Subject: Solar-electric flying wing for our radio-relay experiments

Hello,

We are a university research group working on airborne networks. We need a solar-electric flying wing of 7 m span that stays up through a clear summer day, 12 hours at least. We will build it ourselves, six a year, and open it between flights to change radios, batteries and settings.

It carries 1 kg of relay or camera on its own battery, up to 150 x 90 x 50 mm. Take-off mass should be 15 kg. It flies at up to 15 m/s, in dry weather only. Design it for 3 g in flight and on landing, with 0.6 of the landing load sideways at the ground, because we often land crabbed. It takes off and lands on a paved or closely mown strip under its own power. At rest, any propeller must clear the ground by 250 mm.

We have secured 125 mm square back-contact solar cells, 3.4 W each in full sun; please use them. Our chargers and test bench suit a 22 V nominal supply, and propulsion may draw 1,320 W at most.

It travels in a box trailer, 3.2 m long and 2.1 m wide inside. Two people should have it rigged in 30 minutes.

We can spend about €15,000 on each aircraft, with its share of any tooling. Students will repair it, so damage should mean a new piece and not a new wing.

Our faculty workshop and its regular suppliers cover the usual trades: casting, moulding and forging, composite laminating, sheet metal, machining, woodwork, printing, plastics forming, welding and circuit boards. Stock tube, sheet and fasteners come within a week.

Regards,
Airborne Networks Group

**Design reasoning**

## What a day in the air asks for

I add up the groups early. Batteries are 5.8 kg, panels 4.2, centre section 3.5, fins and gear 1.2, and the rest 1.7. With wiring and payload that makes about 18 kg, not 15. I size everything for 18 kg, which weighs 177 N.

- **Speed:** the wing area is about 4.0 m². At a lift coefficient of 0.7 it stalls near 10 m/s, so it cruises at 13.
- **Power:** with an assumed glide ratio of 15 and 60% drive efficiency, 177 x 13 / 15 / 0.6 = 256 W.
- **Energy:** 12 h with avionics takes about 3.2 kWh. Two packs hold 2 x 21.6 V x 35 Ah = 1.5 kWh, of which I use 80%. The cells must supply the other 2.0 kWh. 196 cells at 3.4 W give 666 W, so that is three hours of full sun.
- **Landing:** 3 x 177 / 2 = 265 N upward on each side, and 160 N sideways.

## Steering without giving up cells

| Question | Chosen | Alternative | Why the alternative loses |
|---|---|---|---|
| Turning | unequal thrust of two propellers, with dihedral | ailerons | a flap between about 50 and 175 mm deep cuts into one cell row on each panel: 42 cells, 143 W |
| Pitch | one elevator behind the centre section | elevons on the panels | servos and wiring in both slender panels, and the same lost row |
| Transport | centre section and two 2.7 m panels | two halves | 3.5 m will not enter the trailer |
| Structure | carbon tubes, plywood ribs, thin skins | moulded carbon sandwich | mould sets spread over six aircraft a year, and harder student repairs |

The propellers sit 1,388 mm from the centreline. On the ground the front wheels do not swivel, so a turn must skid them: 47 N x 0.7 x 0.54 m = 18 N m. That takes 13 N from one propeller, and the mounts are rated for 33 N. The price is that the aircraft cannot steer with both motors stopped. It could then glide into people, so the rear of each fin must become a rudder with its own servo. That takes a stronger servo supply, and a fixed mount for the aerial that now sits on the right fin's tail. The rudders' area has to be worked out, and they add mass.

The centre of gravity belongs about 40 mm behind the panels' leading edge, which puts the packs in the nose. The payload moves it forward by 1 x 132 / 18 = 7 mm. A 22 mm block behind each pack changes ends to move it back by the same amount.

## Bending and twist in a 7 m wing

I estimate a panel's lift less its weight at 107 N at 3 g, acting at mid-panel. That is 107 x 1.35 = 145 N m at the joint, and at most 235 N m at the centreline.

The spar has two 10 x 10 x 1 carbon caps with centres 34 mm apart, between plywood webs. At the centreline, 235,000 / 34 / 36 mm² = 192 MPa.

The joiner is 23.9 mm high and 9.8 wide, pocketed to an I-section with a modulus of 737 mm³. It sees 197 MPa. In 7075-T6 that leaves a factor of about 2.5; 6061-T6 would leave 1.4. It carries the dihedral and slides 240 mm into the panel.

Film skins cannot be relied on for twist. A 30 x 29 carbon tube runs through each panel: 10,100 mm⁴ x 16 GPa = 160 N m². I estimate flutter at 26 m/s, still to be tested.

## Fins that are also legs

The fins hold the propeller hubs 510 mm up, which leaves about 295 mm under a 432 mm propeller. Each fin is built on two 16 x 14 carbon posts, bolted into a milled bracket on a 30 x 28 tube that runs from fin to fin.

- **Posts, crabbed landing:** 160 N x 482 mm / 2 / 166 mm³ = 232 MPa just below their end plugs.
- **Cross tube:** 160 x 507 / 639 = 127 MPa.
- **Gear tube, 20 x 16:** it is also the spring. With all wheels down, each front wheel's share of 71 N at 382 mm gives 58 MPa. The full 265 N on a front wheel alone, with 160 N sideways, makes 310 N: 310 x 382 / 464 mm³ = 255 MPa. A 20 x 18 tube would spring more, but would see 438 MPa. The end plugs have walls of about 2.5 mm. The side load also twists the fin with 160 x 426 mm = 68 N m, or 68 / 0.066 = 1,030 N on each post, which breaks them if the fin's 0.2 mm skin gives way. They need a closed plywood box round them, which isn't in the model yet. Then posts, fin and bracket need a crabbed nose-first drop test. Until they pass it, the aircraft must not land nose first.
- **Gear clamps:** the side load twists the tube with 160 x 42 mm = 6.7 N m. Two clamps with M3 screws at 0.5 N m hold about 10.

## Drives

The motors are bought outrunners of 280 rpm/V. Two at 30 A and 22 V would draw exactly 1,320 W. The controllers limit the current and not the power, so a full pack at 25.2 V would then give 1,512 W. Their limit is therefore set to 26 A, which gives 0.89 N m each: 2 x 26 x 25.2 = 1,310 W. That leaves 1,144 W at 22 V, with which take-off has to be tested. A full pack comes within 1% of the cap, so each controller's limit has to be measured, and lowered if it lets more through. Cruise at 3,800 rpm needs at most 0.32 N m each, against 0.6 rated. The propeller runs on the motor's own bearings.

At 15 m/s and 25° the elevator needs about 2.4 N m, for a hinge-moment coefficient of 0.27. Two 1.3 N m servos through 27 mm arms and 35 mm horns give 2 x 1.3 x 35 / 27 = 3.4 N m at stall. Two shoulder screws in plastic bushes carry it.

## Three strings into one battery bus

The cells form strings of 63, 70 and 63, at 36 to 41 V. That stays above the 25.2 V of a full pack, so each string needs only a step-down tracker. One power board joins packs, trackers and motors through fuses.

Pulling an arming plug in the belly kills the motors. The packs lie in parallel, so they must be within 0.2 V of each other when plugged in. The board's three 40 A fuses are soldered in, which makes them a bench repair.

Harnesses run through the ribs to a plug at each wing root that mates as the panel slides home. The centre string's leads cross the elevator hinge with a loop for its travel. Air enters by 21 holes in the chin and leaves by slots ahead of the elevator. That is meant to cool boards and packs, and flying only in dry weather allows it. The packs take no charge above 45 °C, so their temperature in full sun must be measured.

## Making six a year

| Pieces | Material | Process and what it asks |
|---|---|---|
| Spar caps, tubes, posts, booms | carbon fibre | bought and cut; constant sections |
| Ribs, webs, deck, sills, frames | plywood, 1 to 6 mm | laser; flat, self-locating notches |
| Stringers; edge strips and rods | spruce | laser; sawn |
| Nose and tail shells, stub and fin skins | PC, 0.2 mm | laser, hot-rolled; single curvature |
| Other skins | PET, 0.1 to 0.15 mm | laser, wrapped |
| Root fairings | fabric | shrunk over a frame and doped; takes the double curve without a mould |
| Joiners | aluminium 7075-T6 | milled |
| Brackets, clamps, plugs, mounts | aluminium 6061-T6 | milled or turned |
| Wheel cheeks and horns; latch tongues | aluminium 6061-T6; stainless spring steel | laser; flat |
| Latch plates and knobs, sockets, sleeves | PA12 | printed |
| Trackers, power board | FR4 | four-layer boards from a board supplier |

None of these needs a mould or a die, which is how the budget settles the structure.

## Building and opening it

1. Bond the spars, thread on ribs and deck, and fit servos, boards and harness while the top is open.
2. Add fin brackets and fairings, then skins and cells.
3. Hang the elevator. Build each fin on its bolted posts, so that it comes off whole.
4. Fit packs and hatch.
5. Build the panels. At the first rigging, bond each incidence pin while it sits in its socket.
6. Clamp on booms and fit propellers. The arming plug goes in last.

A belly hatch 890 mm wide with three quarter-turn latches opens the whole equipment bay. A screwed cover opens under each servo.

## Check against the brief

Steering with both motors stopped and crabbed nose-first landing are missed: the model below still lacks the rudders and the boxes round the fins' posts, and that holds up its release.

| Target | Verdict |
|---|---|
| 7 m span | met: 7.07 m |
| Trailer 3.2 x 2.1 m | met for each piece: panels 2.73 m long; centre section 2.16 x 1.84 m. Together they need a rack, still to be worked out: how high is the trailer inside? |
| Take-off mass 15 kg | missed: about 18 kg before the rudders and the fins' boxes, which costs cruise power. Would you accept that? Leaving out a pack saves 2.9 kg, but still leaves 15.1, costs half the stored energy and upsets the balance |
| Payload 1 kg, 150 x 90 x 50 mm | met for size: tray 170 x 110, about 60 mm deep; missed for a camera, which needs a clear window in the hatch |
| 12 h | to be tested; rests on the assumed glide ratio, and on packs that stay cool enough to charge |
| 15 m/s | to be tested for flutter |
| 3 g, 0.6 sideways | missed for a crabbed nose-first landing, until the fins have their plywood boxes and pass the drop test; the rest is to be tested |
| 22 V, 1,320 W | voltage met: 21.6 V packs; power not yet shown: 1,144 W at 22 V, but 1,310 W on a full pack, before the current limits' tolerance |
| 250 mm ground clearance | met: about 295 mm |
| Given cells | met: 196 used |
| Rigging in 30 minutes | to be tested; one bolt and one screw hold each panel |
| Paved or mown strip | to be tested; the wheels are 72 and 52 mm |
| Opening between flights | met: belly hatch, worked by hand |
| Dry weather | met; the bay is open to the air |
| €15,000 | not costed: cells, packs and boards have to be quoted before release; stock tube, laser-cut wood and mould-free skins serve it |
| Repair by piece | met for fins, panels, booms and gear, which unbolt; missed for the bonded centre section. Would you accept it as one replaceable piece, with its 56 cells? Bolting it together would add mass |

design.py (build123d, millimetres) builds the pieces and their assembly, and ends with product, the parts list, where each made piece names the folder of its shop programs. Its other words: bodies: what moves as one, the first standing still; joins: how the copies of a body hold; joints: a tree, each at 0 in the pose drawn; stops: copies that meet at the end of a range; loops: pins that close a linkage; rolls: how it runs on the floor; cables: drawn only; order: each copy with the way it comes from, and how far; show: about six seconds of the product at work; along: threaded on before the wire is fixed; bends: pressed aside as the other moves; yearly: how many are made in a year; spec: the ratings, loads, sizes and flows of such a product; drives: what moves each axis; tools: tool points with their payload; balances: it walks, flies, swims or balances. Part 1 of 4:

FILE: design.py
import cmath
import math
from functools import cache

from build123d import *


# Wing pieces are drawn in their section: x forward from the panels' leading edge, y up from their chord, z toward the right tip.
SIDES = (1, -1)  # right, left
WING_Z = 510  # leading edge over the ground, at the root
INCIDENCE = 7
DIHEDRAL = 3.5
MODULE = 900  # span of a solar module, and of the centre section
PANEL_L = 3 * MODULE
ROOT = 840  # centreline to the wing joint
FIN_OUT = 722  # centreline to a fin
GLUE = 0.1  # play on the diameter of a bonded tube
RIB_PLAY, SPAR_PLAY = 0.3, 0.4  # in the holes and notches of a rib, and across the glued-up spar: room to thread it on, and for the glue
LEAD_IN = 0.5
CLEAR = {3: 3.4, 4: 4.5, 5: 5.5}  # clearance holes

# Sections, as corners (x, y, radius) from the tail over the nose and back; a negative radius is hollow. The panels are reflexed, to trim the wing
PANEL_CORNERS = [(-440, 1.5, 0), (-335, 9, -700), (-135, 34, 350), (-85, 34, 200), (-40, 27, 150), (0, 10, 15), (0, -12, 11), (-50, -22, 150), (-260, -24, 700), (-350, -17, 250), (-440, -1.5, 0)]
BELLY_Y = -85
COVE_X = -674  # rear edge of the centre section
CENTRE_FRONT = [(-60, 55, 900), (95, 52, 900), (240, 32, 180), (335, -38, 38), (335, -80, 12), (290, BELLY_Y, 120), (-350, BELLY_Y, 1500), (COVE_X, -64, 0)]
CENTRE_CORNERS = [(COVE_X, -14, 0), (-420, 24, 1500), *CENTRE_FRONT]
FAIRING_CORNERS = [(COVE_X, -42, 0), (-420, 24, 900), *CENTRE_FRONT[:-1], (COVE_X, -45, 0)]  # its belly rises to a thin trailing edge
ELEVATOR_CORNERS = [(-972, -44.5, 0), (-679, -16, 17), (-679, -63, 17), (-972, -47.5, 0)]
FIN_CORNERS = [(-432, 5, 0), (-200, 14, 2000), (-48, 13, 250), (-4, 6.5, 7), (-4, -6.5, 7), (-48, -13, 250), (-200, -14, 2000), (-432, -5, 0)]

SHELL_T, FILM_T, CENTRE_FILM_T, FAIRING_T = 0.2, 0.1, 0.15, 0.3
NOSE_SEAM, BELLY_SEAM, TAIL_SEAM = -13, -19, -378  # x of the seams on a panel
CENTRE_NOSE_SEAM = 272  # x of the nose shell's lower edge
TAIL_R = 1.2
CELL, CELL_PITCH, CELL_CORNER, CELL_T = 125, 126, 10, 0.3
CELLS_ALONG, PANEL_ROWS, CENTRE_ROWS, ELEVATOR_ROWS = 7, 3, 8, 2
CELL_MARGIN, CENTRE_MARGIN, RIBBON_W = 2, 14, 6
LEAD_X, LEAD_OUT, LEAD_HOLE = -162, 400, 8  # where the leads leave a module
INLET_X, INLET_D, INLET_PITCH = 310, 16, 30  # three air inlets in the chin of each bay; the air leaves by the slots of the cove web
FAIRING_RIB_T, FAIRING_RIM, FAIRING_LAP, NOSE_ROD_D, TAIL_STRIP = 4, 6, 6, 10, (8, 2.5)  # the frame under a fairing

SPAR_X, SPAR_Y, SPAR_H, CAP, CAP_WALL, WEB_T = -125, 5, 44, 10, 1, 1.5
SPAR_W = CAP + 2 * WEB_T
CENTRE_SPAR_L = 2 * (ROOT - 2.5)
WEB_SLOT, SPLICE_L = (46, 18), 60  # a block between the caps backs each joint of the webs
FRONT_TUBE_AT, FRONT_TUBE_D, PANEL_TUBE_BORE, CENTRE_FRONT_BORE = (-71, 6), 30, 29, 28  # torque tubes: a panel's keeps flutter above 25 m/s, the centre's joins batteries and fins
REAR_SPAR_D, REAR_SPAR_BORE = 10, 9
CENTRE_TUBE_D, CENTRE_TUBE_BORE, CENTRE_TUBE_HALF = 25, 23, 805  # the centre's rear spar
REAR_SPAR_AT = (-282, -3)
RIB_T, LOAD_RIB_T, FIN_LOAD_T, JOINT_RIB_T, TIP_RIB_T, TIP_T, CENTRE_RIB_T, END_RIB_T = 1.5, 4, 4, 6, 3, 1, 2, 3
RIB_PITCH = MODULE / CELLS_ALONG
RIB_RIM, CENTRE_RIM, WINDOW_R = 6, 10, 4
RIB_WINDOWS = [(-111, -92), (-50, -25), (-205, -140), (-262, -211), (-355, -302)]
CENTRE_RIBS, BRACE_W = (64, 192, 320), 8
BAY_WINDOWS = [(-35, -3), (5, 72), (80, 148), (156, 225)]  # the harness runs through the first, and the packs' stops bear on the ends of the others
STRINGER_W, STRINGER_H, STRINGER_NICK = 8, 2, 1
STUB_RIB_OUT = ROOT - 12
JOINER_ARM, JOINER_PLAY, JOINER_FLANGE, JOINER_POCKET = 240, 0.1, 4, 3.5  # each spar's mouth is bonded round a waxed gauge bar of 10 x 24
JOINER_SIDE_PLAY, JOINER_TAPER = 0.2, (10, 2)  # both flanks taper at each end, so that a panel finds it
PIN_D, PIN_OUT, PIN_IN, PIN_NOSE, PIN_SCREW_AT = 8, 28, 20, 1, 22  # incidence pin; its cross screw holds the panel against thrust
PIN_SHANK, PIN_FLANGE = 8.7, (12, 1.2)  # it is bonded into the panel while it is screwed into its socket
PIN_PLAY, PIN_SLOT, PIN_SPIGOT, PIN_SEAT, PIN_GUIDE_D, PIN_GUIDE_L, PIN_KEY = 0.3, 1, 15, 9, 12, 16.5, (2, 4)  # its socket, slotted along the chord
LUG_AT, LUG_R, LUG_HOLE = (SPAR_X, -34), 11, 6.6  # retaining bolt
WING_BOLT_L, BUFFER = 20, (12, 6, 8)  # its nut seats on its shoulder, and a rubber bush lets the lugs part as the joiner bends
HARNESS_AT, HARNESS_HOLE = (-165, 5), 22
PLUG_W, PLUG_H, PLUG_L, PLUG_PLAY = 30, 14, 16, 0.4  # root connector; the panel's half is bonded while mated

# Elevator
HINGE_AT, ELEVATOR_THROW = (-700, -40), 25
EAR_R, COVE_T = 22, 1.5
ELEVATOR_HALF = 444
TORQUE_TUBE_D, TORQUE_TUBE_BORE = 12, 10
HINGE_PIN_D, HINGE_PIN_L, BUSH_D, BUSH_FLANGE = 5, 6, 7, 1
HINGE_PLUG_L, HINGE_PLUG_COLLAR, HINGE_END_PLAY = 18, 2, 0.5
EDGE_STRIP_W = 14
HORN_L, HORN_T, HORN_FOOT, PIN_HOLE = 35, 2, (-26, 6), 2.1
SERVO_AT, SERVO_RIB = (-580, -54), CENTRE_RIBS[1]
SERVO_L, SERVO_W, SERVO_AXIS, SERVO_UP, SERVO_DOWN, SERVO_EAR_T = 40.4, 20, 10.1, 10, 26.7, 2.5  # standard servo case
SERVO_HOLES = [(x, y) for x in (-34.85, 14.65) for y in (-5, 5)]
SERVO_SPLINE, SERVO_TOP, ARM_L, ARM_T = 5.9, 15.4, 27, 2
LINK_OUT = SERVO_RIB + CENTRE_RIB_T / 2 + SERVO_TOP + 0.2
CLEVIS_L, CLEVIS_W, CLEVIS_THREAD, PUSHROD_L = 20, 6, 8, 90
BAY_X, BAY_SIZE, BAY_RIM, COVER_T, ARM_SLOT = -590, (80, 120), 14, 1, (56, 14)  # a cover under each servo
BLIND_NUT_D, BLIND_NUT_FLANGE = 4, (10, 0.8)
ELEVATOR_RIBS = (70, LINK_OUT + (HORN_T + RIB_T) / 2, 330, ELEVATOR_HALF - RIB_T / 2)

# Belly hatch
HATCH_HINGE_X, HATCH_L, HATCH_HALF, HATCH_T, HATCH_OPEN = -46, 282, 445, 3, 98
HATCH_HINGES, LEAF_W, LEAF_L, KNUCKLE_R = (-380, 0, 380), 14, 26, 2
REAR_SILL, FRONT_SILL, SILL_T = (-74, HATCH_HINGE_X - 1), (HATCH_HINGE_X + HATCH_L + 1.5, 279), 3
HATCH_RAIL = 26  # along the free edge
LATCH_X, LATCH_OUT, TONGUE_L, TONGUE_W, TONGUE_T = HATCH_L - HATCH_RAIL / 2, 390, 39, 14, 0.8
LATCHES = {"right latch": LATCH_OUT, "middle latch": 0, "left latch": -LATCH_OUT}
LATCH_POSE = dict(zip(LATCHES, (0, 90, 90)))
LATCH_SHAFT, LATCH_SQUARE, LATCH_BOSS, LATCH_PLATE_T, LATCH_PEG, LATCH_PIN_Y = 10, 7, 13, 2.5, 4, 10
KNOB_D, KNOB_T, KNOB_H, KNOB_L, KNOB_GAP, KNOB_SEAT, LATCH_WASHER_T = 18, 2.5, 8, 14, 0.2, 3.2, 3.6  # the knob points forward when locked
KEEPER_X, KEEPER_RAMP_X, KEEPER_T, KEEPER_PULL, KEEPER_DETENT, KEEPER_RAMP = (9, 38), 28, 1.8, 0.5, 0.4, 14  # it bends the tongue, which pulls the hatch tight with about 12 N
LATCH_RING, LATCH_GAP = (LATCH_SHAFT, 1.5), 1.2  # an O-ring, squeezed by a fifth, keeps an open latch open

# Equipment under the deck, as (x, span)
DECK_X, DECK_Y, DECK_T = (-30, 225), 5, 2
PACK_AT, PACK_SIZE, PAD_T = [(127, k * 256) for k in SIDES], (190, 115, 70), 3
PACK_STOP, PACK_STOP_Y = (140, 24, 3), -32  # one ahead of each pack and one behind it; each bears on two ribs
TRIM_BLOCK = (22, 20, 60)  # behind each pack, with play, or ahead of it when the payload is carried: that moves the balance by 8
STRAP_W, STRAP_T, STRAP_PITCH = 20, 1.2, 110
BOARD_T = 1.6
STANDOFF_M, STANDOFF_PITCH, STANDOFF_L, STANDOFF_STUD, STANDOFF_AF, STANDOFF_DEPTH = 3, 0.5, 6, 6, 5.5, 4.5  # they stay on the deck, so a board comes off from below
POWER_AT, POWER_SIZE, POWER_POST = (130, 128), (150, 110), (-12, 2)
POWER_SOCKETS = {"right pack": (-58, 32), "left pack": (-58, 4), "right tracker": (-56, -47), "left tracker": (-42, -47), "centre tracker": (-28, -47), "isolator in": (-15, -31), "isolator out": (-15, -17),
                 "arming in": (-7, 23), "arming out": (7, 23), "charge": (-69, -22), "main switch": (69, -3), "right motor": (62, 36), "left motor": (62, 10), "autopilot": (68, -20), "servo rail": (60, -42)}
TRACKER_AT, TRACKER_SIZE = {"right": (50, 384), "centre": (165, 384), "left": (165, -384)}, (100, 70)
TRACKER_SOCKETS = {"array": (-42, 12), "bus": (42, 12)}
BOARD_INSET, BOARD_R, BOARD_HOLE = 5, 3, 3.2
TERMINALS, TERMINAL_HOLE = ("isolator in", "isolator out", "arming in", "arming out"), 4.3  # M4 screw terminals
BLADE_FUSES = {"right": (22.5, 36), "left": (22.5, 10), "solar": (-38, -17)}  # ATO fuses of 40 A, soldered into the board
AUTOPILOT_AT, AUTOPILOT_SIZE = (70, -128), (82, 50, 16)
RECEIVER_AT, RECEIVER_SIZE = (180, -128), (47, 26, 14)
RADIO_AT, RADIO_SIZE = (50, -384), (57, 30, 13)
TRAY_AT, TRAY_SIZE, TRAY_T, TRAY_DROP = (90, 0), (170, 110), 2, 20
SILL_ROW_X, ISOLATOR_OUT, ARMING_OUT, MAIN_SWITCH_OUT, CHARGE_OUT, WHIP_OUT = 256, 100, 156, 226, 282, -256
ARMING_SIZE, CHARGE_SIZE, SOCKET_L = (10, 21), (8, 16), 18  # XT90 and XT60 panel sockets
ISOLATOR, MAIN_SWITCH, SWITCH_THROW = (12, 12, (17.5, 29, 20), (6.3, 0.8, 8), 10), (6, 9, (7.9, 13.2, 9.7), (2, 0.8, 4.2), 4.7), 26  # bush and its length, case, terminal and their pitch

# Probe, aerials and positioning puck
ROD_D, ROD_BORE = 8, 6
PROBE_Z, PROBE_FROM, PROBE_TO = 488, 290, 765
PROBE_SOCKET_L, PROBE_SOCKET_W, PROBE_LEADS = 30, 12, 13
PROBE_OUT = -(CENTRE_RIBS[1] + CENTRE_RIB_T / 2 + PROBE_SOCKET_W / 2)
SLEEVE_D, SLEEVE_L, SLEEVE_GRIP, AERIAL_X, PITOT_D, PITOT_L = 16, 75, 45, 64, 4, 100
SENSOR_X, SENSOR_SIZE, HOSE_D = 565, (46, 20, 18), 3
AERIAL_D, AERIAL_SHANK, AERIAL_L, WHIP_L, WHIP_LEAN = 6.4, 5, 130, 185, 3
AERIAL_DROP, SHELF_W, SHELF_T = 24, 11, 3  # the aerial hangs on a bracket under the sleeve, open toward its lead
TAIL_ROD_Z, TAIL_ROD_L, TAIL_SOCKET_L = 408, 130, 22
COAX_X = -172  # where the rear aerial's lead enters the wing
PUCK_X, PUCK_OUT, PUCK_D, PUCK_H, PUCK_BASE_H = -145, -748, 62, 14, 2.5

# Fins and gear, from the ground
FIN_FOOT, FIN_GAP, FIN_RIB_T, FIN_RIBS = 72, 1.5, 2, (73, 250, 436)
POST_D, POST_BORE, POST_PITCH = 16, 14, 66
POST_PLUG_L, POST_PLUG_COLLAR, POST_PLUG_BORE, POST_PLUG_THREAD = 40, 2, 11, 10  # it fills the post past the mouth of its socket
BRACKET_W, BRACKET_H, BRACKET_HUB, BRACKET_SEAT, BRACKET_R = 22, 35, 46, 3, 3  # one on each end of the centre's torque tube, which takes the fin's side load in bending
DOWEL_D, DOWEL_AT, BOLT_ACCESS = 3, (-21, 12.5), 10  # the bolts are reached through the top skin, under tape
BLADE_X, BLADE_Z, BLADE_T, BLADE_RIM = (-645, -452), (82, 497), 4, 9
TIES_Z, TIE_H, FIN_WEBS, FIN_WEB_T = (180, 375), 18, (-430.5, -385), 3
GEAR_D, GEAR_BORE, GEAR_Z, GEAR_X = 20, 16, 42, (-132, 295)
SADDLE_L, SADDLE_W, TOWER_W, SADDLE_FLANGE, SADDLE_BOLTS, POST_FOOT = 22, 38, 21, 7, 30, 55
CLAMP_GAP, GEAR_CAP_H = 1, 13
TUBE_PLUG_L, TUBE_PLUG_COLLAR, TUBE_PLUG_HEAD, TUBE_PLUG_BORE, FORK_BOLTS = 20, 2, 20, 11, (5, 15)
FORK_T, FORK_W, FORK_H, FORK_EYE = 2, 17, 18, 6.5
WHEELS = {"Front": (72, 48, 58), "Rear": (52, 34, 49)}  # tyre, hub, reach of the fork
HUB_W, TYRE_W = 12, 14
AXLE_D, BEARING_D, BEARING_W, SPACER_D = 4, 9, 4, 5.6  # bearing 684

# Booms and propellers
BOOM_D, BOOM_BORE, BOOM_AT, BOOM_DROOP = 16, 14, (-110, -39), 4
BOOM_RIB_OUT, BOOM_CLAMPS, BOOM_FROM, MOTOR_X = 530, (0, 68), -10, 373
BOOM_LEADS_OUT = BOOM_RIB_OUT - 22
BOOM_CLAMP_W, BOOM_CLAMP_H, BOOM_SADDLE_H, BOOM_CLAMP_L, BOOM_CLAMP_BOLTS = 30, 10.5, 12, 10, 23
BOOM_LUG = [(-11, -22), (79, -22), (79, 34), (-11, 20)]
MOUNT_D, MOUNT_T, MOUNT_NECK, MOUNT_L = 38, 3, 18.6, 24
MOTOR_D, MOTOR_H, MOTOR_BASE_T, STATOR_D, STATOR_H, MOTOR_HOLES, MOTOR_SEAT = 42.5, 47, 4, 35, 20, 25, 18  # 4 x M3 on a 25 circle
SHAFT_D, SHAFT_L = 6, 21
PROP_D, PROP_PITCH, PROP_HUB_D, PROP_HUB_H = 432, 254, 22, 10  # 17 x 10 inch
PROP_SECTIONS = [(7, 10, 7), (20, 15, 6), (40, 26, 4.6), (70, 35, 3.8), (110, 35, 3), (155, 27, 2.3), (195, 17, 1.6), (PROP_D / 2, 6, 1)]  # radius, chord, thickness
PROP_POSE = {1: -8, -1: -5}
ESC_X, ESC_SIZE, TIE_PITCH, TIE_W, TIE_T = 185, (62, 26, 10), 36, 3.6, 1
FEED_D, PACK_LEAD_D, SOLAR_LEAD_D, TRACKER_LEAD_D = 4.5, 5.5, 4.5, 6  # silicone wire of 12, 10 and 12 AWG, and a twin lead of 2 x 1.5 mm2
BOOM_LEADS = [(13, -5.2, FEED_D), (13, -0.4, FEED_D), (13, 5, 2.5)]  # supply, return and signal behind the controller: out, up, diameter
PROBE_CABLES = [(5.3, 1.5, 2.5), (0, -5.3, 2)]  # the sensor's lead and the aerial's
LEAD_TIE_W, BOOM_TIE_X, PROBE_TIES_X = 2.5, 146, (430, 510)

FOOTED = (Align.CENTER, Align.CENTER, Align.MIN)
HUNG = (Align.CENTER, Align.CENTER, Align.MAX)


class Foil:
    """A wing section: straights and arcs, clockwise through corners (x, y, radius) from the tail over the nose and back. s runs along it."""

    def __init__(self, corners):
        self.runs, self.length = [], 0
        points = [complex(x, y) for x, y, _ in corners]
        here = points[0]
        for k, (_, _, radius) in enumerate(corners):
            way = (points[(k + 1) % len(points)] - points[k]) / abs(points[(k + 1) % len(points)] - points[k])
            before = (points[k] - points[k - 1]) / abs(points[k] - points[k - 1])
            turn = cmath.phase(before / way)
            reach = radius * math.tan(turn / 2)
            if k:
                self.add(here, before, 0, abs(points[k] - here) - reach)
            if radius:
                self.add(points[k] - before * reach, before, radius, radius * turn)
            here = points[k] + way * reach
        self.nose = max((s + length / 2 for s, p, way, radius, length in self.runs if not radius), key=lambda s: self.at(s)[0])

    def add(self, start, way, radius, length):
        assert length > 0, start
        self.runs.append((self.length, start, way, radius, length))
        self.length += length

    def frame(self, s):
        s0, start, way, radius, _ = next((run for run in reversed(self.runs) if run[0] <= s), self.runs[0])
        turned = way * cmath.exp(-1j * (s - s0) / radius) if radius else way
        return (start + 1j * radius * (turned - way) if radius else start + way * (s - s0)), turned

    def at(self, s, out=0):
        point, way = self.frame(s)
        return (point + 1j * way * out).real, (point + 1j * way * out).imag

    def place(self, s, out=0):
        """On the surface: x along it, y out of it."""
        return Location(self.at(s, out), math.degrees(cmath.phase(self.frame(s)[1])))

    def chord(self, s, width, out=0):
        """As place, for a flat strip whose two edges lie in the surface."""
        a, b = (complex(*self.at(s + k * width / 2)) for k in (-1, 1))
        return Location(((a + b).real / 2, (a + b).imag / 2), math.degrees(cmath.phase(b - a))) * Pos(0, out)

    def find(self, x, front, back):
        for _ in range(50):
            middle = (front + back) / 2
            front, back = (middle, back) if self.at(middle)[0] > x else (front, middle)
        return middle

    def top(self, x):
        return self.find(x, self.nose, 0)

    def belly(self, x):
        return self.find(x, self.nose, self.length)

    def stretches(self, s0, s1):
        return [(max(s, s0), min(s + length, s1), radius) for s, _, _, radius, length in self.runs if s + length > s0 + 1e-6 and s < s1 - 1e-6]

    def edges(self, s0, s1, out):
        return [Edge.make_three_point_arc(self.at(a, out), self.at((a + b) / 2, out), self.at(b, out)) if radius else Edge.make_line(self.at(a, out), self.at(b, out)) for a, b, radius in self.stretches(s0, s1)]

    def band(self, s0, s1, inner, outer):
        """The cross-section of a skin."""
        ends = [Edge.make_line(self.at(s, inner), self.at(s, outer)) for s in (s0, s1)]
        return Face(Wire([ends[0], *self.edges(s0, s1, outer), ends[1], *self.edges(s0, s1, inner)]))

    def face(self, s0, s1, out=0):
        """The outline of a rib."""
        return Face(Wire([*self.edges(s0, s1, out), Edge.make_line(self.at(s1, out), self.at(s0, out))]))

    def heights(self, x):
        return self.at(self.belly(x))[1], self.at(self.top(x))[1]


PANEL, CENTRE, FAIRING, ELEVATOR, FIN = map(Foil, (PANEL_CORNERS, CENTRE_CORNERS, FAIRING_CORNERS, ELEVATOR_CORNERS, FIN_CORNERS))


def cell_run(rows):
    return rows * CELL_PITCH - (CELL_PITCH - CELL)


# Seams and stringers, as distances along a section
PANEL_FRONT = PANEL.top(NOSE_SEAM)
PANEL_BACK = PANEL_FRONT - cell_run(PANEL_ROWS) - 2 * CELL_MARGIN
PANEL_CHIN, PANEL_HEEL = PANEL.belly(BELLY_SEAM), PANEL.belly(TAIL_SEAM)
PANEL_STRINGERS = [PANEL_FRONT, PANEL.top(-245), PANEL_BACK, PANEL_CHIN, PANEL_HEEL]
TAIL = Foil([(*PANEL.at(PANEL_HEEL), 0), (*PANEL.at(PANEL.length), TAIL_R), (*PANEL.at(0), TAIL_R), (*PANEL.at(PANEL_BACK), 0)])
CENTRE_BROW = CENTRE.top(327)
CENTRE_CELLS = CENTRE_BROW - CENTRE_MARGIN - cell_run(CENTRE_ROWS)
CENTRE_TOP_STRINGERS = [CENTRE_BROW, *map(CENTRE.top, (180, 20, -250, -480)), STRINGER_W / 2]
CENTRE_STRINGERS = [*CENTRE_TOP_STRINGERS, *map(CENTRE.belly, (-240, -460)), CENTRE.length - STRINGER_W / 2]
ELEVATOR_SEAM = ELEVATOR.top(HINGE_AT[0] - 6)
ELEVATOR_CELLS = ELEVATOR_SEAM - CELL_MARGIN - cell_run(ELEVATOR_ROWS)

# Frames
WING = Pos(0, 0, WING_Z) * Rot(90, 0, 0) * Rot(0, 0, INCIDENCE)
PANELS = {k: WING * Pos(0, SPAR_Y, k * ROOT) * Rot(-k * DIHEDRAL, 0, 0) * Pos(0, -SPAR_Y, 0) for k in SIDES}
FINS = {k: Pos(0, -k * FIN_OUT, 0) for k in SIDES}
DOWN, FORWARD, FLIP = Rot(90, 0, 0), Rot(0, 90, 0), Rot(180, 0, 0)
DECK = WING * Pos(0, DECK_Y, 0) * DOWN
BELLY = WING * Pos(0, BELLY_Y, 0) * DOWN
KNUCKLE = BELLY * Pos(HATCH_HINGE_X, 0, KNUCKLE_R)
HATCH = KNUCKLE * Rot(0, -HATCH_OPEN, 0) * Pos(0, 0, -KNUCKLE_R)
BOOM_LINE = Location(BOOM_AT, -BOOM_DROOP)
BOOM_OUT = BOOM_RIB_OUT + LOAD_RIB_T / 2 + BOOM_SADDLE_H + CLAMP_GAP / 2
BOOMS = {k: PANELS[k] * Pos(0, 0, k * BOOM_OUT) * BOOM_LINE for k in SIDES}
MOTORS = {k: BOOMS[k] * Pos(MOTOR_X, 0, 0) * FORWARD for k in SIDES}
OUTWARD = {1: Location(), -1: FLIP}
PIN_SOCKETS = [WING * Pos(*REAR_SPAR_AT, k * CENTRE_TUBE_HALF) * Rot(0, 90 - 90 * k, 0) for k in SIDES]
CROSS_SCREW = Pos(0, 0, -PIN_SCREW_AT) * DOWN
SERVO_BAYS = [WING * Pos(0, 0, k * LINK_OUT) * CENTRE.place(CENTRE.belly(BAY_X)) * Rot(-90, 0, 0) for k in SIDES]
BAY_SCREWS = [(i * (BAY_SIZE[0] + BAY_RIM) / 2, j * (BAY_SIZE[1] + BAY_RIM) / 2) for i in SIDES for j in SIDES]
BRACKET = Location(FRONT_TUBE_AT, -INCIDENCE)
POST_SEATS = [BRACKET * Pos(k * POST_PITCH / 2, BRACKET_H / 2 - BRACKET_SEAT) for k in SIDES]
POSTS_X = [(WING * seat).position.X for seat in POST_SEATS]
POST_L = round((WING * POST_SEATS[0]).position.Z - POST_PLUG_COLLAR - POST_FOOT, 2)
FIN_RIB_OUT = [FIN_OUT + k * (BRACKET_W + FIN_LOAD_T) / 2 for k in (-1, 1)]
FRONT_TUBE_HALF = FIN_OUT + BRACKET_HUB / 2
STUB = (FIN_RIB_OUT[0] - FIN_LOAD_T / 2, ROOT - 2)
FAIRING_BAY = (MODULE / 2 + FAIRING_RIB_T, STUB[0])
PANEL_RIBS = [i * RIB_PITCH for i in range(1, 3 * CELLS_ALONG) if abs(i * RIB_PITCH - BOOM_RIB_OUT) > RIB_PITCH / 2]
MODULES_OUT = [(i + 0.5) * MODULE for i in range(3)]
BAYS = [2 * i * CENTRE_RIBS[0] for i in range(-3, 4)]
CENTRE_INNER = MODULE - 2 * END_RIB_T
PROBE = Pos(0, -PROBE_OUT, PROBE_Z)
PROBE_HOLE = (WING.inverse() * PROBE * Pos(CENTRE_FRONT[3][0] + 5, 0, 0)).position
ARM_PIN, HORN_PIN = Vector(SERVO_AT[0], SERVO_AT[1] - ARM_L), Vector(HINGE_AT[0], HINGE_AT[1] - HORN_L)
LINK_L = (ARM_PIN - HORN_PIN).length
LINKS = {k: WING * Pos(0, 0, k * LINK_OUT) * Location(tuple(HORN_PIN), math.degrees(math.atan2((ARM_PIN - HORN_PIN).Y, (ARM_PIN - HORN_PIN).X))) for k in SIDES}


def corner_holes(size):
    return [(i * (size[0] / 2 - BOARD_INSET), j * (size[1] / 2 - BOARD_INSET)) for i in (-1, 1) for j in (-1, 1)]


def moved(at, holes):
    return [(at[0] + x, at[1] + y) for x, y in holes]


POWER_HOLES, TRACKER_HOLES = corner_holes(POWER_SIZE) + [POWER_POST], corner_holes(TRACKER_SIZE)
BOARD_HOLES = moved(POWER_AT, POWER_HOLES) + [hole for at in TRACKER_AT.values() for hole in moved(at, TRACKER_HOLES)]
TRAY_HOLES = moved(TRAY_AT, corner_holes(TRAY_SIZE))


# ---------------------------------------------------------------- sketches that several pieces share


def opening(corners, radius=WINDOW_R):
    face = Face(Wire.make_polygon(corners))
    face = face.fillet_2d(radius, face.vertices())
    return face if face.normal_at().Z > 0 else -face


def box_between(xs, ys, radius=WINDOW_R):
    return opening([(xs[0], ys[0]), (xs[1], ys[0]), (xs[1], ys[1]), (xs[0], ys[1])], radius)


def window(foil, x0, x1, rim, low=-1000, high=1000):
    """A lightening hole that leaves a rim along the section."""
    (b0, t0), (b1, t1) = foil.heights(x0), foil.heights(x1)
    return opening([(x0, max(b0 + rim, low)), (x1, max(b1 + rim, low)), (x1, min(t1 - rim, high)), (x0, min(t0 - rim, high))])


def round_hole(at, d):
    return Pos(*at) * Face(Wire.make_circle((d + RIB_PLAY) / 2))


def spar_hole(play=RIB_PLAY):
    return Pos(SPAR_X, SPAR_Y) * Face.make_rect(SPAR_W + SPAR_PLAY, SPAR_H + play)


def notches(foil, stringers):
    return [foil.chord(s, STRINGER_W) * Face.make_rect(STRINGER_W - 2 * STRINGER_NICK + RIB_PLAY, 2 * STRINGER_H) for s in stringers]


def panel_section(stringers=True, out=0, play=RIB_PLAY):
    with BuildSketch(mode=Mode.PRIVATE) as section:
        add(PANEL.face(2, PANEL.length - 2, out))
        add(spar_hole(play), mode=Mode.SUBTRACT)
        if stringers:
            add([*notches(PANEL, PANEL_STRINGERS), round_hole(FRONT_TUBE_AT, FRONT_TUBE_D), round_hole(REAR_SPAR_AT, REAR_SPAR_D)], mode=Mode.SUBTRACT)
    return section.sketch


def centre_section():
    with BuildSketch(mode=Mode.PRIVATE) as section:
        add(CENTRE.face(0, CENTRE.length))
        add([spar_hole(), round_hole(FRONT_TUBE_AT, FRONT_TUBE_D), round_hole(REAR_SPAR_AT, CENTRE_TUBE_D), *notches(CENTRE, CENTRE_STRINGERS)], mode=Mode.SUBTRACT)
        add(notches(CENTRE, (0, CENTRE.length)), mode=Mode.SUBTRACT)  # those of the two last stringers are open to the cove
        for x0, x1 in BAY_WINDOWS:
            add(window(CENTRE, x0, x1, CENTRE_RIM + SILL_T, high=DECK_Y - 8), mode=Mode.SUBTRACT)
        for x0, x1 in ((-35, 70), (78, 170)):
            add(window(CENTRE, x0, x1, CENTRE_RIM, low=DECK_Y + 10), mode=Mode.SUBTRACT)
        for x0, x1, high in ((234, 276, 100), (-108, -47, FRONT_TUBE_AT[1] - FRONT_TUBE_D), (-420, -304, 100)):
            add(window(CENTRE, x0, x1, CENTRE_RIM + 2, high=high), mode=Mode.SUBTRACT)
        x0, x1 = -260, -142  # between the spars a diagonal carries the batteries' shear
        low, (rear, front), cut = BELLY_Y + CENTRE_RIM + 2, (CENTRE.heights(x)[1] - CENTRE_RIM - 2 for x in (x0, x1)), BRACE_W / math.sqrt(2)
        add([opening([(x0 + cut, low), (x1, low), (x1, front - cut)]), opening([(x0, low + cut), (x1 - cut, front), (x0, rear)])], mode=Mode.SUBTRACT)
    return section.sketch


def flat(sketch, thickness):
    with BuildPart() as plate:
        extrude(sketch, thickness / 2, dir=(0, 0, 1), both=True)
    return plate.part


def tube(d, bore, length):
    with BuildPart() as piece:
        Cylinder(d / 2, length, align=FOOTED)
        Hole(bore / 2, 2 * length)
    return piece.part


def skin(foil, s0, s1, thickness, length, holes=(), slots=()):
    """A sheet laid round a section. holes: (s, z, diameter); slots: (from s, to s, z, width)."""
    with BuildPart() as sheet:
        extrude(foil.band(s0, s1, 0, thickness), length / 2, dir=(0, 0, 1), both=True)
        for s, z, d in holes:
            with Locations(Pos(0, 0, z) * foil.place(s) * DOWN):
                Cylinder(d / 2, 6, mode=Mode.SUBTRACT)
        for a, b, z, width in slots:
            extrude(Pos(0, 0, z) * foil.band(a, b, -1, 1), width / 2, dir=(0, 0, 1), both=True, mode=Mode.SUBTRACT)
    return sheet.part


# ---------------------------------------------------------------- spars


def spar_cap(length):
    with BuildPart() as cap:
        Box(CAP, CAP, length)
        Box(CAP - 2 * CAP_WALL, CAP - 2 * CAP_WALL, length, mode=Mode.SUBTRACT)
    return cap.part


def spar_web(length, slots):
    with BuildSketch() as web:
        Rectangle(length, SPAR_H)
        with Locations(*[(x, 0) for x in slots]):
            SlotOverall(*WEB_SLOT, mode=Mode.SUBTRACT)
    return flat(web.sketch, WEB_T)


WEB_SLOTS = [(bay + 0.5) * RIB_PITCH - MODULE / 2 + k * 30 for bay in range(CELLS_ALONG) for k in (-1, 1)]


def make_centre_web():
    """Solid from the batteries outward."""
    return spar_web(CENTRE_SPAR_L, [x for x in WEB_SLOTS if abs(x) < CENTRE_RIBS[1]])


def make_root_web():
    """Solid along the joiner, at the boom and at the splice."""
    return spar_web(MODULE, [x for x in WEB_SLOTS[:-1] if x + MODULE / 2 > JOINER_ARM + 40 and abs(x + MODULE / 2 - BOOM_RIB_OUT) > 30])


def make_outer_web():
    return spar_web(MODULE, WEB_SLOTS[1:-1])


def make_splice_block():
    with BuildPart() as block:
        Box(CAP, SPAR_H - 2 * CAP, SPLICE_L)
    return block.part


JOINER_H, JOINER_W = SPAR_H - 2 * CAP - JOINER_PLAY, CAP - JOINER_SIDE_PLAY
JOINER_ENDS = [Rot(0, 0, 90 - k * (90 - DIHEDRAL / 2)) * Pos(JOINER_ARM, 0) for k in SIDES]


def joiner_outline(half_height, reach, radius):
    """Two arms, with the dihedral between them."""
    lean = math.radians(DIHEDRAL / 2)
    end = lambda k, h: (k * (reach * math.cos(lean) - h * math.sin(lean)), reach * math.sin(lean) + h * math.cos(lean))
    knee = half_height / math.cos(lean)
    face = Face(Wire.make_polygon([(0, -knee), end(1, -half_height), end(1, half_height), (0, knee), end(-1, half_height), end(-1, -half_height)]))
    return face.fillet_2d(radius, [v for v in face.vertices() if abs(v.X) > 1])


def make_joiner():
    length, depth = JOINER_TAPER
    with BuildPart() as joiner:
        extrude(joiner_outline(JOINER_H / 2, JOINER_ARM, 5), JOINER_W / 2, both=True)
        for k in SIDES:
            extrude(Pos(0, 0, k * JOINER_W / 2) * joiner_outline(JOINER_H / 2 - JOINER_FLANGE, JOINER_ARM - length - 3, 5.5), JOINER_POCKET, dir=(0, 0, -k), mode=Mode.SUBTRACT)
            for end in JOINER_ENDS:
                wedge = Face(Wire.make_polygon([(x, 0, k * (JOINER_W / 2 + z)) for x, z in ((-2 * length, depth), (length, depth), (length, -2 * depth))]))
                extrude(end * wedge, JOINER_H, both=True, mode=Mode.SUBTRACT)
    return joiner.part


def make_incidence_pin():
    with BuildPart() as pin:
        Cylinder(PIN_SHANK / 2, PIN_IN, align=FOOTED)
        Cylinder(PIN_FLANGE[0] / 2, PIN_FLANGE[1], align=HUNG)
        Cylinder(PIN_D / 2, PIN_OUT, align=HUNG)
        chamfer(pin.edges().group_by(Axis.Z)[0], PIN_NOSE)
        chamfer(pin.edges().group_by(Axis.Z)[-1], LEAD_IN)
        with Locations(CROSS_SCREW):
            Hole(2, PIN_D)
    return pin.part


def make_pin_socket():
    """Bonded into the centre's rear spar and keyed in the stub rib. Its bore leans with the panel, and a chimney leads the screw in from under the wing."""
    pin = PIN_SOCKETS[0].inverse() * PANELS[1] * Pos(*REAR_SPAR_AT)
    with BuildPart() as socket:
        Cylinder(CENTRE_TUBE_BORE / 2 - GLUE, PIN_SPIGOT, align=HUNG)
        chamfer(socket.edges().group_by(Axis.Z)[0], LEAD_IN)
        Cylinder(CENTRE_TUBE_D / 2, CENTRE_SPAR_L / 2 - CENTRE_TUBE_HALF, align=FOOTED)
        Box(CENTRE_TUBE_D + 2 * PIN_KEY[0], PIN_KEY[1], STUB_RIB_OUT + RIB_T - CENTRE_TUBE_HALF, align=FOOTED)
        with Locations(pin * CROSS_SCREW):
            Cylinder(PIN_GUIDE_D / 2, PIN_GUIDE_L, align=FOOTED)
        for place, d, depth in ((pin * CROSS_SCREW, CLEAR[4], PIN_SEAT), (pin * CROSS_SCREW * Pos(0, 0, PIN_SEAT), LEAD_HOLE, PIN_GUIDE_L), (pin, PIN_D + PIN_PLAY, -PIN_OUT - 1)):
            with BuildSketch(place):
                SlotCenterToCenter(PIN_SLOT, d)
            extrude(amount=depth, mode=Mode.SUBTRACT)
        with Locations(pin * Pos(0, 0, -1.5)):
            Cone(PIN_D / 2 - 1, PIN_D / 2 + 3, 4, align=HUNG, mode=Mode.SUBTRACT)
        Cylinder(CENTRE_TUBE_BORE / 2 - 3, PIN_SPIGOT, align=HUNG, mode=Mode.SUBTRACT)
    return socket.part


def stringer(length, ribs):
    """It has a waist at each rib (place, thickness), which sets the rib's station and holds it square."""
    with BuildSketch() as strip:
        Rectangle(length, STRINGER_W)
        for at, thickness in ribs:
            with Locations(*[(at, k * STRINGER_W / 2) for k in SIDES]):
                Rectangle(thickness + RIB_PLAY, 2 * STRINGER_NICK, mode=Mode.SUBTRACT)
    return flat(strip.sketch, STRINGER_H)


def make_panel_stringer():
    ribs = [(LOAD_RIB_T / 2, LOAD_RIB_T), (BOOM_RIB_OUT, LOAD_RIB_T), *[(out, RIB_T) for out in PANEL_RIBS], (PANEL_L - TIP_RIB_T / 2, TIP_RIB_T)]
    return stringer(PANEL_L, [(out - PANEL_L / 2, thickness) for out, thickness in ribs])


def make_centre_stringer():
    ribs = [*[(out, CENTRE_RIB_T) for out in CENTRE_RIBS], ((MODULE - END_RIB_T) / 2, END_RIB_T)]
    return stringer(MODULE, [(k * out, thickness) for out, thickness in ribs for k in SIDES])


# ---------------------------------------------------------------- ribs


def light_rib(thickness):
    with BuildSketch() as rib:
        add(panel_section())
        for x0, x1 in RIB_WINDOWS:
            add(window(PANEL, x0, x1, RIB_RIM), mode=Mode.SUBTRACT)
    return flat(rib.sketch, thickness)


def make_panel_rib():
    return light_rib(RIB_T)


def make_tip_rib():
    return light_rib(TIP_RIB_T)


def make_stub_rib():
    with BuildSketch() as rib:
        add(panel_section(False))
        for x0, x1 in [(-111, -72), (-66, -25), *RIB_WINDOWS[2:]]:
            add(window(PANEL, x0, x1, RIB_RIM), mode=Mode.SUBTRACT)
        add(round_hole(REAR_SPAR_AT, CENTRE_TUBE_D), mode=Mode.SUBTRACT)
        with Locations(REAR_SPAR_AT):
            Rectangle(CENTRE_TUBE_D + 2 * PIN_KEY[0] + RIB_PLAY, PIN_KEY[1] + RIB_PLAY, mode=Mode.SUBTRACT)
    return flat(rib.sketch, RIB_T)


def make_boom_rib():
    with BuildSketch() as rib:
        add(panel_section())
        with Locations(BOOM_LINE):
            add(opening(BOOM_LUG))
            with Locations(*[(x, k * BOOM_CLAMP_BOLTS / 2) for x in BOOM_CLAMPS for k in SIDES]):
                Circle(CLEAR[3] / 2, mode=Mode.SUBTRACT)
        for x0, x1 in RIB_WINDOWS[2:4]:
            add(window(PANEL, x0, x1, RIB_RIM + 2), mode=Mode.SUBTRACT)
    return flat(rib.sketch, LOAD_RIB_T)


def joint_face(section, cut_outs, plug_play):
    """The two ribs that meet at the wing joint."""
    with BuildSketch() as rib:
        add(section)
        with Locations(LUG_AT):
            Circle(LUG_R)
            Rectangle(2 * LUG_R, LUG_R + 3, align=(Align.CENTER, Align.MIN))
            Circle(LUG_HOLE / 2, mode=Mode.SUBTRACT)
        with Locations(HARNESS_AT):
            Rectangle(PLUG_W + plug_play, PLUG_H + plug_play, mode=Mode.SUBTRACT)
        add([window(PANEL, -260, -196, RIB_RIM + 2), *cut_outs], mode=Mode.SUBTRACT)
    return rib.sketch


def make_root_rib():
    return flat(joint_face(panel_section(), [], PLUG_PLAY), LOAD_RIB_T)


def make_joint_rib():
    """It leans with the panel, so it is cut a little under the section."""
    return flat(joint_face(panel_section(False, -0.45, 0.9), [window(PANEL, -98, -36, RIB_RIM + 2), round_hole(REAR_SPAR_AT, CENTRE_TUBE_D + 0.6)], RIB_PLAY), JOINT_RIB_T)


def make_tip_cap():
    return flat(PANEL.face(0, PANEL.length, SHELL_T), TIP_T)


def make_fin_load_rib():
    """It sits on the fin bracket's hub."""
    with BuildSketch() as rib:
        add(panel_section(False))
        add([round_hole(FRONT_TUBE_AT, BRACKET_H), round_hole(REAR_SPAR_AT, CENTRE_TUBE_D)], mode=Mode.SUBTRACT)
        with Locations(BRACKET * Pos(*DOWEL_AT)):
            Circle((DOWEL_D + GLUE) / 2, mode=Mode.SUBTRACT)
        with Locations(HARNESS_AT):
            SlotOverall(2 * HARNESS_HOLE, HARNESS_HOLE, mode=Mode.SUBTRACT)
        for x0, x1 in ((-260, -198), RIB_WINDOWS[-1]):
            add(window(PANEL, x0, x1, RIB_RIM + 2), mode=Mode.SUBTRACT)
    return flat(rib.sketch, FIN_LOAD_T)


def make_centre_rib():
    with BuildSketch() as rib:
        add(centre_section())
        with Locations((sum(DECK_X) / 2, DECK_Y + DECK_T / 2)):
            Rectangle(DECK_X[1] - DECK_X[0] + SPAR_PLAY, DECK_T + RIB_PLAY, mode=Mode.SUBTRACT)
        for (x0, x1), depth in (((REAR_SILL[0], FRONT_SILL[1]), SILL_T), ((REAR_SILL[1], FRONT_SILL[0]), HATCH_T + FILM_T)):
            with Locations(((x0 + x1) / 2, BELLY_Y)):
                Rectangle(x1 - x0, 2 * depth, mode=Mode.SUBTRACT)
        with Locations((SERVO_AT[0] + SERVO_AXIS - SERVO_L / 2, SERVO_AT[1])):
            Rectangle(SERVO_L + 0.5, SERVO_W + 0.5, mode=Mode.SUBTRACT)
        with Locations(*moved(SERVO_AT, SERVO_HOLES)):
            Circle(CLEAR[3] / 2, mode=Mode.SUBTRACT)
        with Locations(*[CENTRE.place(CENTRE.belly(BAY_X) + k * (BAY_SIZE[0] + BAY_RIM) / 2) for k in SIDES]):
            Rectangle(BAY_RIM, 2 * SILL_T, mode=Mode.SUBTRACT)
        for x0, x1, low in ((-548, -428, -100), (-622, -556, SERVO_AT[1] + 19), (-664, -630, -100)):
            add(window(CENTRE, x0, x1, CENTRE_RIM, low=low), mode=Mode.SUBTRACT)
    return flat(rib.sketch, CENTRE_RIB_T)


def make_end_rib():
    """Its ear carries the elevator."""
    with BuildSketch() as rib:
        add(centre_section())
        add(Face(Wire.make_polygon([CENTRE.at(0), (HINGE_AT[0], HINGE_AT[1] + EAR_R), (HINGE_AT[0], HINGE_AT[1] - EAR_R), CENTRE.at(CENTRE.length)])))
        with Locations(HINGE_AT):
            Circle(EAR_R)
            Circle((BUSH_D + GLUE) / 2, mode=Mode.SUBTRACT)
        add(window(FAIRING, -580, -430, CENTRE_RIM), mode=Mode.SUBTRACT)
    return flat(rib.sketch, END_RIB_T)


COVE_Y = (CENTRE_CORNERS[0][1] + CENTRE_CORNERS[-1][1]) / 2


def make_cove_web():
    with BuildSketch() as web:
        Rectangle(CENTRE_INNER, CENTRE_CORNERS[0][1] - CENTRE_CORNERS[-1][1])
        with Locations(*[(z, 0) for z in BAYS]):
            SlotOverall(96, 30, mode=Mode.SUBTRACT)
    return flat(web.sketch, COVE_T)


# ---------------------------------------------------------------- skins and solar modules


def make_panel_nose_shell():
    return skin(PANEL, PANEL_FRONT, PANEL_CHIN, SHELL_T, PANEL_L)


def make_panel_tail_shell():
    return skin(TAIL, 0, TAIL.length, SHELL_T, PANEL_L)


def panel_lower_skin(k):
    slots = [(PANEL_CHIN - 1, PANEL.belly(-126), k * (BOOM_RIB_OUT - PANEL_L / 2), LOAD_RIB_T + 1),
             (PANEL.belly(LUG_AT[0] + LUG_R + 1), PANEL.belly(LUG_AT[0] - LUG_R - 1), -k * PANEL_L / 2, 2 * LOAD_RIB_T + 1)]
    return skin(PANEL, PANEL_CHIN, PANEL_HEEL, FILM_T, PANEL_L, [(PANEL.belly(HARNESS_AT[0]), k * (BOOM_LEADS_OUT - PANEL_L / 2), HARNESS_HOLE)], slots)


def make_right_lower_skin():
    return panel_lower_skin(1)


def make_left_lower_skin():
    return panel_lower_skin(-1)


def make_panel_backing():
    """One sheet from root to tip, under all three modules."""
    return skin(PANEL, PANEL_BACK, PANEL_FRONT, FILM_T, PANEL_L, [(PANEL.top(LEAD_X), out - PANEL_L / 2 + k * LEAD_OUT, LEAD_HOLE) for out in MODULES_OUT for k in SIDES])


def make_centre_backing():
    return skin(CENTRE, 0, CENTRE_BROW, CENTRE_FILM_T, MODULE, [(CENTRE.top(x), LEAD_OUT, LEAD_HOLE) for x in (LEAD_X, -640)])


def make_centre_nose_shell():
    s = CENTRE.nose + CENTRE.at(CENTRE.nose)[1] - PROBE_HOLE.Y
    inlets = [(CENTRE.belly(INLET_X), z + i * INLET_PITCH, INLET_D) for z in BAYS for i in (-1, 0, 1)]
    return skin(CENTRE, CENTRE_BROW, CENTRE.belly(CENTRE_NOSE_SEAM), SHELL_T, MODULE, [(s, PROBE_OUT, ROD_D + 2), (s, PROBE_OUT - PROBE_LEADS, LEAD_HOLE + 1), *inlets])


def make_centre_lower_skin():
    s = CENTRE.belly(BAY_X)
    holes = [(s + x, k * LINK_OUT + z, BLIND_NUT_D) for k in SIDES for x, z in BAY_SCREWS]
    slots = [(s - BAY_SIZE[0] / 2, s + BAY_SIZE[0] / 2, k * LINK_OUT, BAY_SIZE[1]) for k in SIDES]
    return skin(CENTRE, CENTRE.belly(HATCH_HINGE_X - LEAF_W - 2), CENTRE.length, FILM_T, MODULE, holes, slots)


def on_post(face, seat):
    """Where a post's axis meets the top or the belly of the stub."""
    x, y, _ = seat.position
    return face(x + (PANEL.at(face(x))[1] - y) * math.tan(math.radians(INCIDENCE)))


def stub_skin(k):
    middle, length = sum(STUB) / 2, STUB[1] - STUB[0]
    holes = [(on_post(face, seat), k * (FIN_OUT - middle), d) for face, d in ((PANEL.belly, POST_D + 2), (PANEL.top, BOLT_ACCESS)) for seat in POST_SEATS]
    holes += [(PANEL.belly(REAR_SPAR_AT[0]), k * (ROOT - PIN_SCREW_AT + 1.5 - middle), PIN_GUIDE_D)]
    holes += [(PANEL.top(PUCK_X), PUCK_OUT + middle, LEAD_HOLE)] if k < 0 else [(PANEL.belly(COAX_X), FIN_OUT - middle, LEAD_HOLE)]
    return skin(PANEL, PANEL_BACK, PANEL_HEEL, SHELL_T, length, holes, [(PANEL.belly(LUG_AT[0] + LUG_R + 1), PANEL.belly(LUG_AT[0] - LUG_R - 1), k * length / 2, JOINT_RIB_T)])


def make_right_stub_skin():
    return stub_skin(1)


def make_left_stub_skin():
    return stub_skin(-1)


def make_stub_tail_shell():
    return skin(TAIL, 0, TAIL.length, SHELL_T, STUB[1] - STUB[0])


def fairing_outline(t, out=0):
    """Points from the tail over the nose and back: t is 0 at the centre section and 1 on the stub's skin."""
    steps = [(i / 40) * (0.1 + 0.9 * i / 40) for i in range(41)]

    def ring(foil, out):
        ends = [(-out, step) for step in reversed(steps)] + [(foil.length + out, step) for step in steps[1:]]
        return [Vector(foil.at(foil.nose + (end - foil.nose) * step, out)) for end, step in ends]
    return [tuple(wide + (narrow - wide) * t)[:2] for wide, narrow in zip(ring(FAIRING, out), ring(PANEL, out + SHELL_T))]


def fairing_section(t, out=0):
    points = fairing_outline(t, out)
    nose = len(points) // 2
    flanks = [Edge.make_spline(flank, parameters=list(range(nose + 1))) for flank in (points[:nose + 1], points[nose:])]
    return Face(Wire([*flanks, Edge.make_line(points[-1], points[0])]))


def fairing_sections(out):
    """The wide end has a cuff round the fairing rib, and the narrow one laps over the stub's skin."""
    wide, narrow = (z - MODULE / 2 for z in FAIRING_BAY)
    return [Pos(0, 0, z) * fairing_section(t, out) for t, z in ((0, GLUE / 2), (0, wide), (1, narrow), (1, narrow + FAIRING_LAP))]


@cache
def make_right_fairing():
    """A sleeve of polyester aircraft fabric, bonded at its cuffs, shrunk over its frame and doped. It gives as the spar bends."""
    with BuildPart() as fairing:
        loft(fairing_sections(FAIRING_T), ruled=True)
        loft(fairing_sections(0), ruled=True, mode=Mode.SUBTRACT)
    return fairing.part


def make_left_fairing():
    return mirror(make_right_fairing(), Plane.XY)


def make_fairing_rib():
    """A ring on the end rib's outer face: the land for the fairing's wide cuff."""
    inside = FAIRING.face(FAIRING.top(-610), FAIRING.belly(-610), -FAIRING_RIM)
    with BuildSketch() as rib:
        add(FAIRING.face(0, FAIRING.length))
        for xs in ((-600, SPAR_X - SPAR_W), (SPAR_X + SPAR_W, 305)):
            add(inside & box_between(xs, (-100, 100)), mode=Mode.SUBTRACT)
        add(spar_hole(), mode=Mode.SUBTRACT)
    return flat(rib.sketch, FAIRING_RIB_T)


def fairing_edge(wide, narrow, inset):
    """The frame of a strip that runs from rib to rib, inset behind the nose or ahead of the tail: z along it, x forward."""
    start, end = (Vector(x + inset, y, z) for (x, y), z in zip((wide, narrow), FAIRING_BAY))
    along = (end - start).normalized()
    return Plane((start + end) / 2, Vector(1, 0, 0) - along * along.X, along).location


NOSE_ROD = fairing_edge(FAIRING.at(FAIRING.nose), PANEL.at(PANEL.nose), -0.9 * NOSE_ROD_D)
TAIL_EDGE = fairing_edge(*[(corners[0][0], (corners[0][1] + corners[-1][1]) / 2) for corners in (FAIRING_CORNERS, PANEL_CORNERS)], 0.75 * TAIL_STRIP[0])

def mitred(section, frame):
    """Sawn off at both ends to lie flat on the ribs."""
    with BuildPart() as strip:
        extrude(section, MODULE / 2, both=True)
        with Locations(Location((0, 0, 0), frame.orientation).inverse()):
            Box(MODULE, MODULE, FAIRING_BAY[1] - FAIRING_BAY[0], mode=Mode.INTERSECT)
    return strip.part


def make_nose_rod():
    return mitred(Face(Wire.make_circle(NOSE_ROD_D / 2)), NOSE_ROD)


def make_tail_strip():
    return mitred(Face.make_rect(*TAIL_STRIP), TAIL_EDGE)


FORMER_SHARE = 0.5 + CENTRE_RIB_T / 2 / (FAIRING_BAY[1] - FAIRING_BAY[0])  # cut to the section at its narrower face


def make_fairing_former():
    """Half way along the fairing. The torque tube passes it freely."""
    middle = Foil([(x, y, 0) for x, y in fairing_outline(FORMER_SHARE)])
    with BuildSketch() as former:
        add(fairing_section(FORMER_SHARE))
        add([spar_hole(), round_hole(REAR_SPAR_AT, CENTRE_TUBE_D)], mode=Mode.SUBTRACT)
        for x0, x1 in ((-470, -392), (-386, -302), (-262, -206), (-200, -140), (-110, -30), (-24, 60), (66, 122)):
            add(window(middle, x0, x1, RIB_RIM), mode=Mode.SUBTRACT)
        for frame, size in ((NOSE_ROD, (2.1 * NOSE_ROD_D, NOSE_ROD_D + 1)), (TAIL_EDGE, (1.7 * TAIL_STRIP[0], NOSE_ROD_D))):
            with Locations(tuple(frame.position)[:2]):
                Rectangle(*size, mode=Mode.SUBTRACT)
    return flat(former.sketch, CENTRE_RIB_T)


def solar_module(foil, start, rows, backing=FILM_T):
    """Rows of cells with cut corners, strung on their ribbons and bent to the section."""
    half, cut = CELL / 2, CELL / 2 - CELL_CORNER
    octagon = [(-half, -cut), (-cut, -half), (cut, -half), (half, -cut), (half, cut), (cut, half), (-cut, half), (-half, cut)]
    middles = [start + half + row * CELL_PITCH for row in range(rows)]
    columns = [(i - (CELLS_ALONG - 1) / 2) * CELL_PITCH for i in range(CELLS_ALONG)]
    seen = lambda s, corners: Face(Wire.make_polygon([(foil.at(s + u)[0], z) for u, z in corners]))
    strip = lambda u0, u1, z0, z1: [(u0, z0), (u1, z0), (u1, z1), (u0, z1)]
    with BuildPart() as module:
        extrude(foil.band(start - 1, start + cell_run(rows) + 1, backing, backing + CELL_T), MODULE / 2, dir=(0, 0, 1), both=True)
        with BuildSketch(Plane.XZ):
            add([seen(s, [(u, z + v) for u, v in octagon]) for s in middles for z in columns])
            add([seen(s, strip(-RIBBON_W / 2, RIBBON_W / 2, columns[0], columns[-1])) for s in middles])
            add([seen(s, strip(0, CELL_PITCH, columns[-(row % 2)] - RIBBON_W / 2, columns[-(row % 2)] + RIBBON_W / 2)) for row, s in enumerate(middles[:-1])])
        extrude(amount=100, both=True, mode=Mode.INTERSECT)
    return module.part


# ---------------------------------------------------------------- elevator

EDGE_TOP, EDGE_BELLY = ELEVATOR.top(ELEVATOR_CORNERS[0][0] + EDGE_STRIP_W), ELEVATOR.belly(ELEVATOR_CORNERS[0][0] + EDGE_STRIP_W)
EDGE_SECTION = [ELEVATOR.at(s) for s in (0, ELEVATOR.length, EDGE_BELLY, EDGE_TOP)]


def make_elevator_rib():
    with BuildSketch() as rib:
        add(ELEVATOR.face(EDGE_TOP, EDGE_BELLY))
        add([round_hole(HINGE_AT, TORQUE_TUBE_D), *notches(ELEVATOR, [ELEVATOR_SEAM])], mode=Mode.SUBTRACT)
        for x0, x1 in ((-795, -735), (-868, -801)):
            add(window(ELEVATOR, x0, x1, 5), mode=Mode.SUBTRACT)
    return flat(rib.sketch, RIB_T)


def make_elevator_end_rib():
    with BuildSketch() as rib:
        add(ELEVATOR.face(EDGE_TOP, EDGE_BELLY))
        add([round_hole(HINGE_AT, TORQUE_TUBE_D), *notches(ELEVATOR, [ELEVATOR_SEAM])], mode=Mode.SUBTRACT)
    return flat(rib.sketch, RIB_T)


def make_elevator_stringer():
    return stringer(2 * ELEVATOR_HALF, [(k * out, RIB_T) for out in ELEVATOR_RIBS for k in SIDES])


def make_edge_strip():
    with BuildPart() as strip:
        extrude(Face(Wire.make_polygon(EDGE_SECTION)), ELEVATOR_HALF, both=True)
    return strip.part


def make_elevator_skin():
    slots = [(ELEVATOR.belly(HINGE_AT[0] + HORN_FOOT[1] + 1), ELEVATOR.belly(HINGE_AT[0] + HORN_FOOT[0] - 1), k * LINK_OUT, HORN_T + 1) for k in SIDES]
    return skin(ELEVATOR, ELEVATOR_SEAM, ELEVATOR.length, FILM_T, 2 * ELEVATOR_HALF, [(ELEVATOR.nose, LEAD_OUT, LEAD_HOLE)], slots)


def make_elevator_backing():
    return skin(ELEVATOR, 0, ELEVATOR_SEAM, FILM_T, 2 * ELEVATOR_HALF, [(ELEVATOR.top(-745), LEAD_OUT, LEAD_HOLE)])


def make_horn():
    with BuildSketch() as horn:
        add(opening([(HORN_FOOT[0], -8), (HORN_FOOT[0], -25), (-3, -HORN_L - 4), (4, -HORN_L - 4), (HORN_FOOT[1], -25), (HORN_FOOT[1], -8)], 2.5))
        with Locations((0, -HORN_L)):
            Circle(PIN_HOLE / 2, mode=Mode.SUBTRACT)
        with Locations((-16, -15), (-4, -15)):
            Circle(2.5, mode=Mode.SUBTRACT)  # keys for the glue
    return flat(horn.sketch, HORN_T)


def make_hinge_plug():
    with BuildPart() as plug:
        Cylinder((TORQUE_TUBE_BORE - GLUE) / 2, HINGE_PLUG_L, align=HUNG)
        Cylinder(TORQUE_TUBE_D / 2, HINGE_PLUG_COLLAR, align=HUNG)
        chamfer(plug.edges().group_by(Axis.Z)[0], LEAD_IN)
        Hole(2, HINGE_PLUG_L)
    return plug.part


def shoulder_screw(d, length, thread, head, key):
    """thread: size, length, neck's length; head: diameter, height."""
    with BuildPart() as screw:
        Cylinder(d / 2, length, align=FOOTED)
        Cylinder(0.38 * thread[0], thread[2], align=HUNG)
        with Locations((0, 0, -thread[2])):
            Cylinder(thread[0] / 2, thread[1] - thread[2], align=HUNG)
        with Locations((0, 0, length)):
            Cylinder(head[0] / 2, head[1], align=FOOTED)
        with BuildSketch(Plane.XY.offset(length + head[1])):
            RegularPolygon(key / 2, 6, major_radius=False)
        extrude(amount=-0.8 * key, mode=Mode.SUBTRACT)
    return screw.part


def make_hinge_pin():
    return shoulder_screw(HINGE_PIN_D, HINGE_PIN_L, (4, 8, 2), (9, 4), 2.5)


def make_wing_bolt():
    return shoulder_screw(BUFFER[1], WING_BOLT_L, (5, 9.5, 2.4), (10, 4.5), 3)


def make_hinge_bush():
    with BuildPart() as bush:
        Cylinder(5.5, BUSH_FLANGE, align=FOOTED)
        Cylinder(BUSH_D / 2, 4, align=HUNG)
        chamfer(bush.edges().group_by(Axis.Z)[0], 0.4)
        Hole(HINGE_PIN_D / 2 + 0.03, 10)
    return bush.part
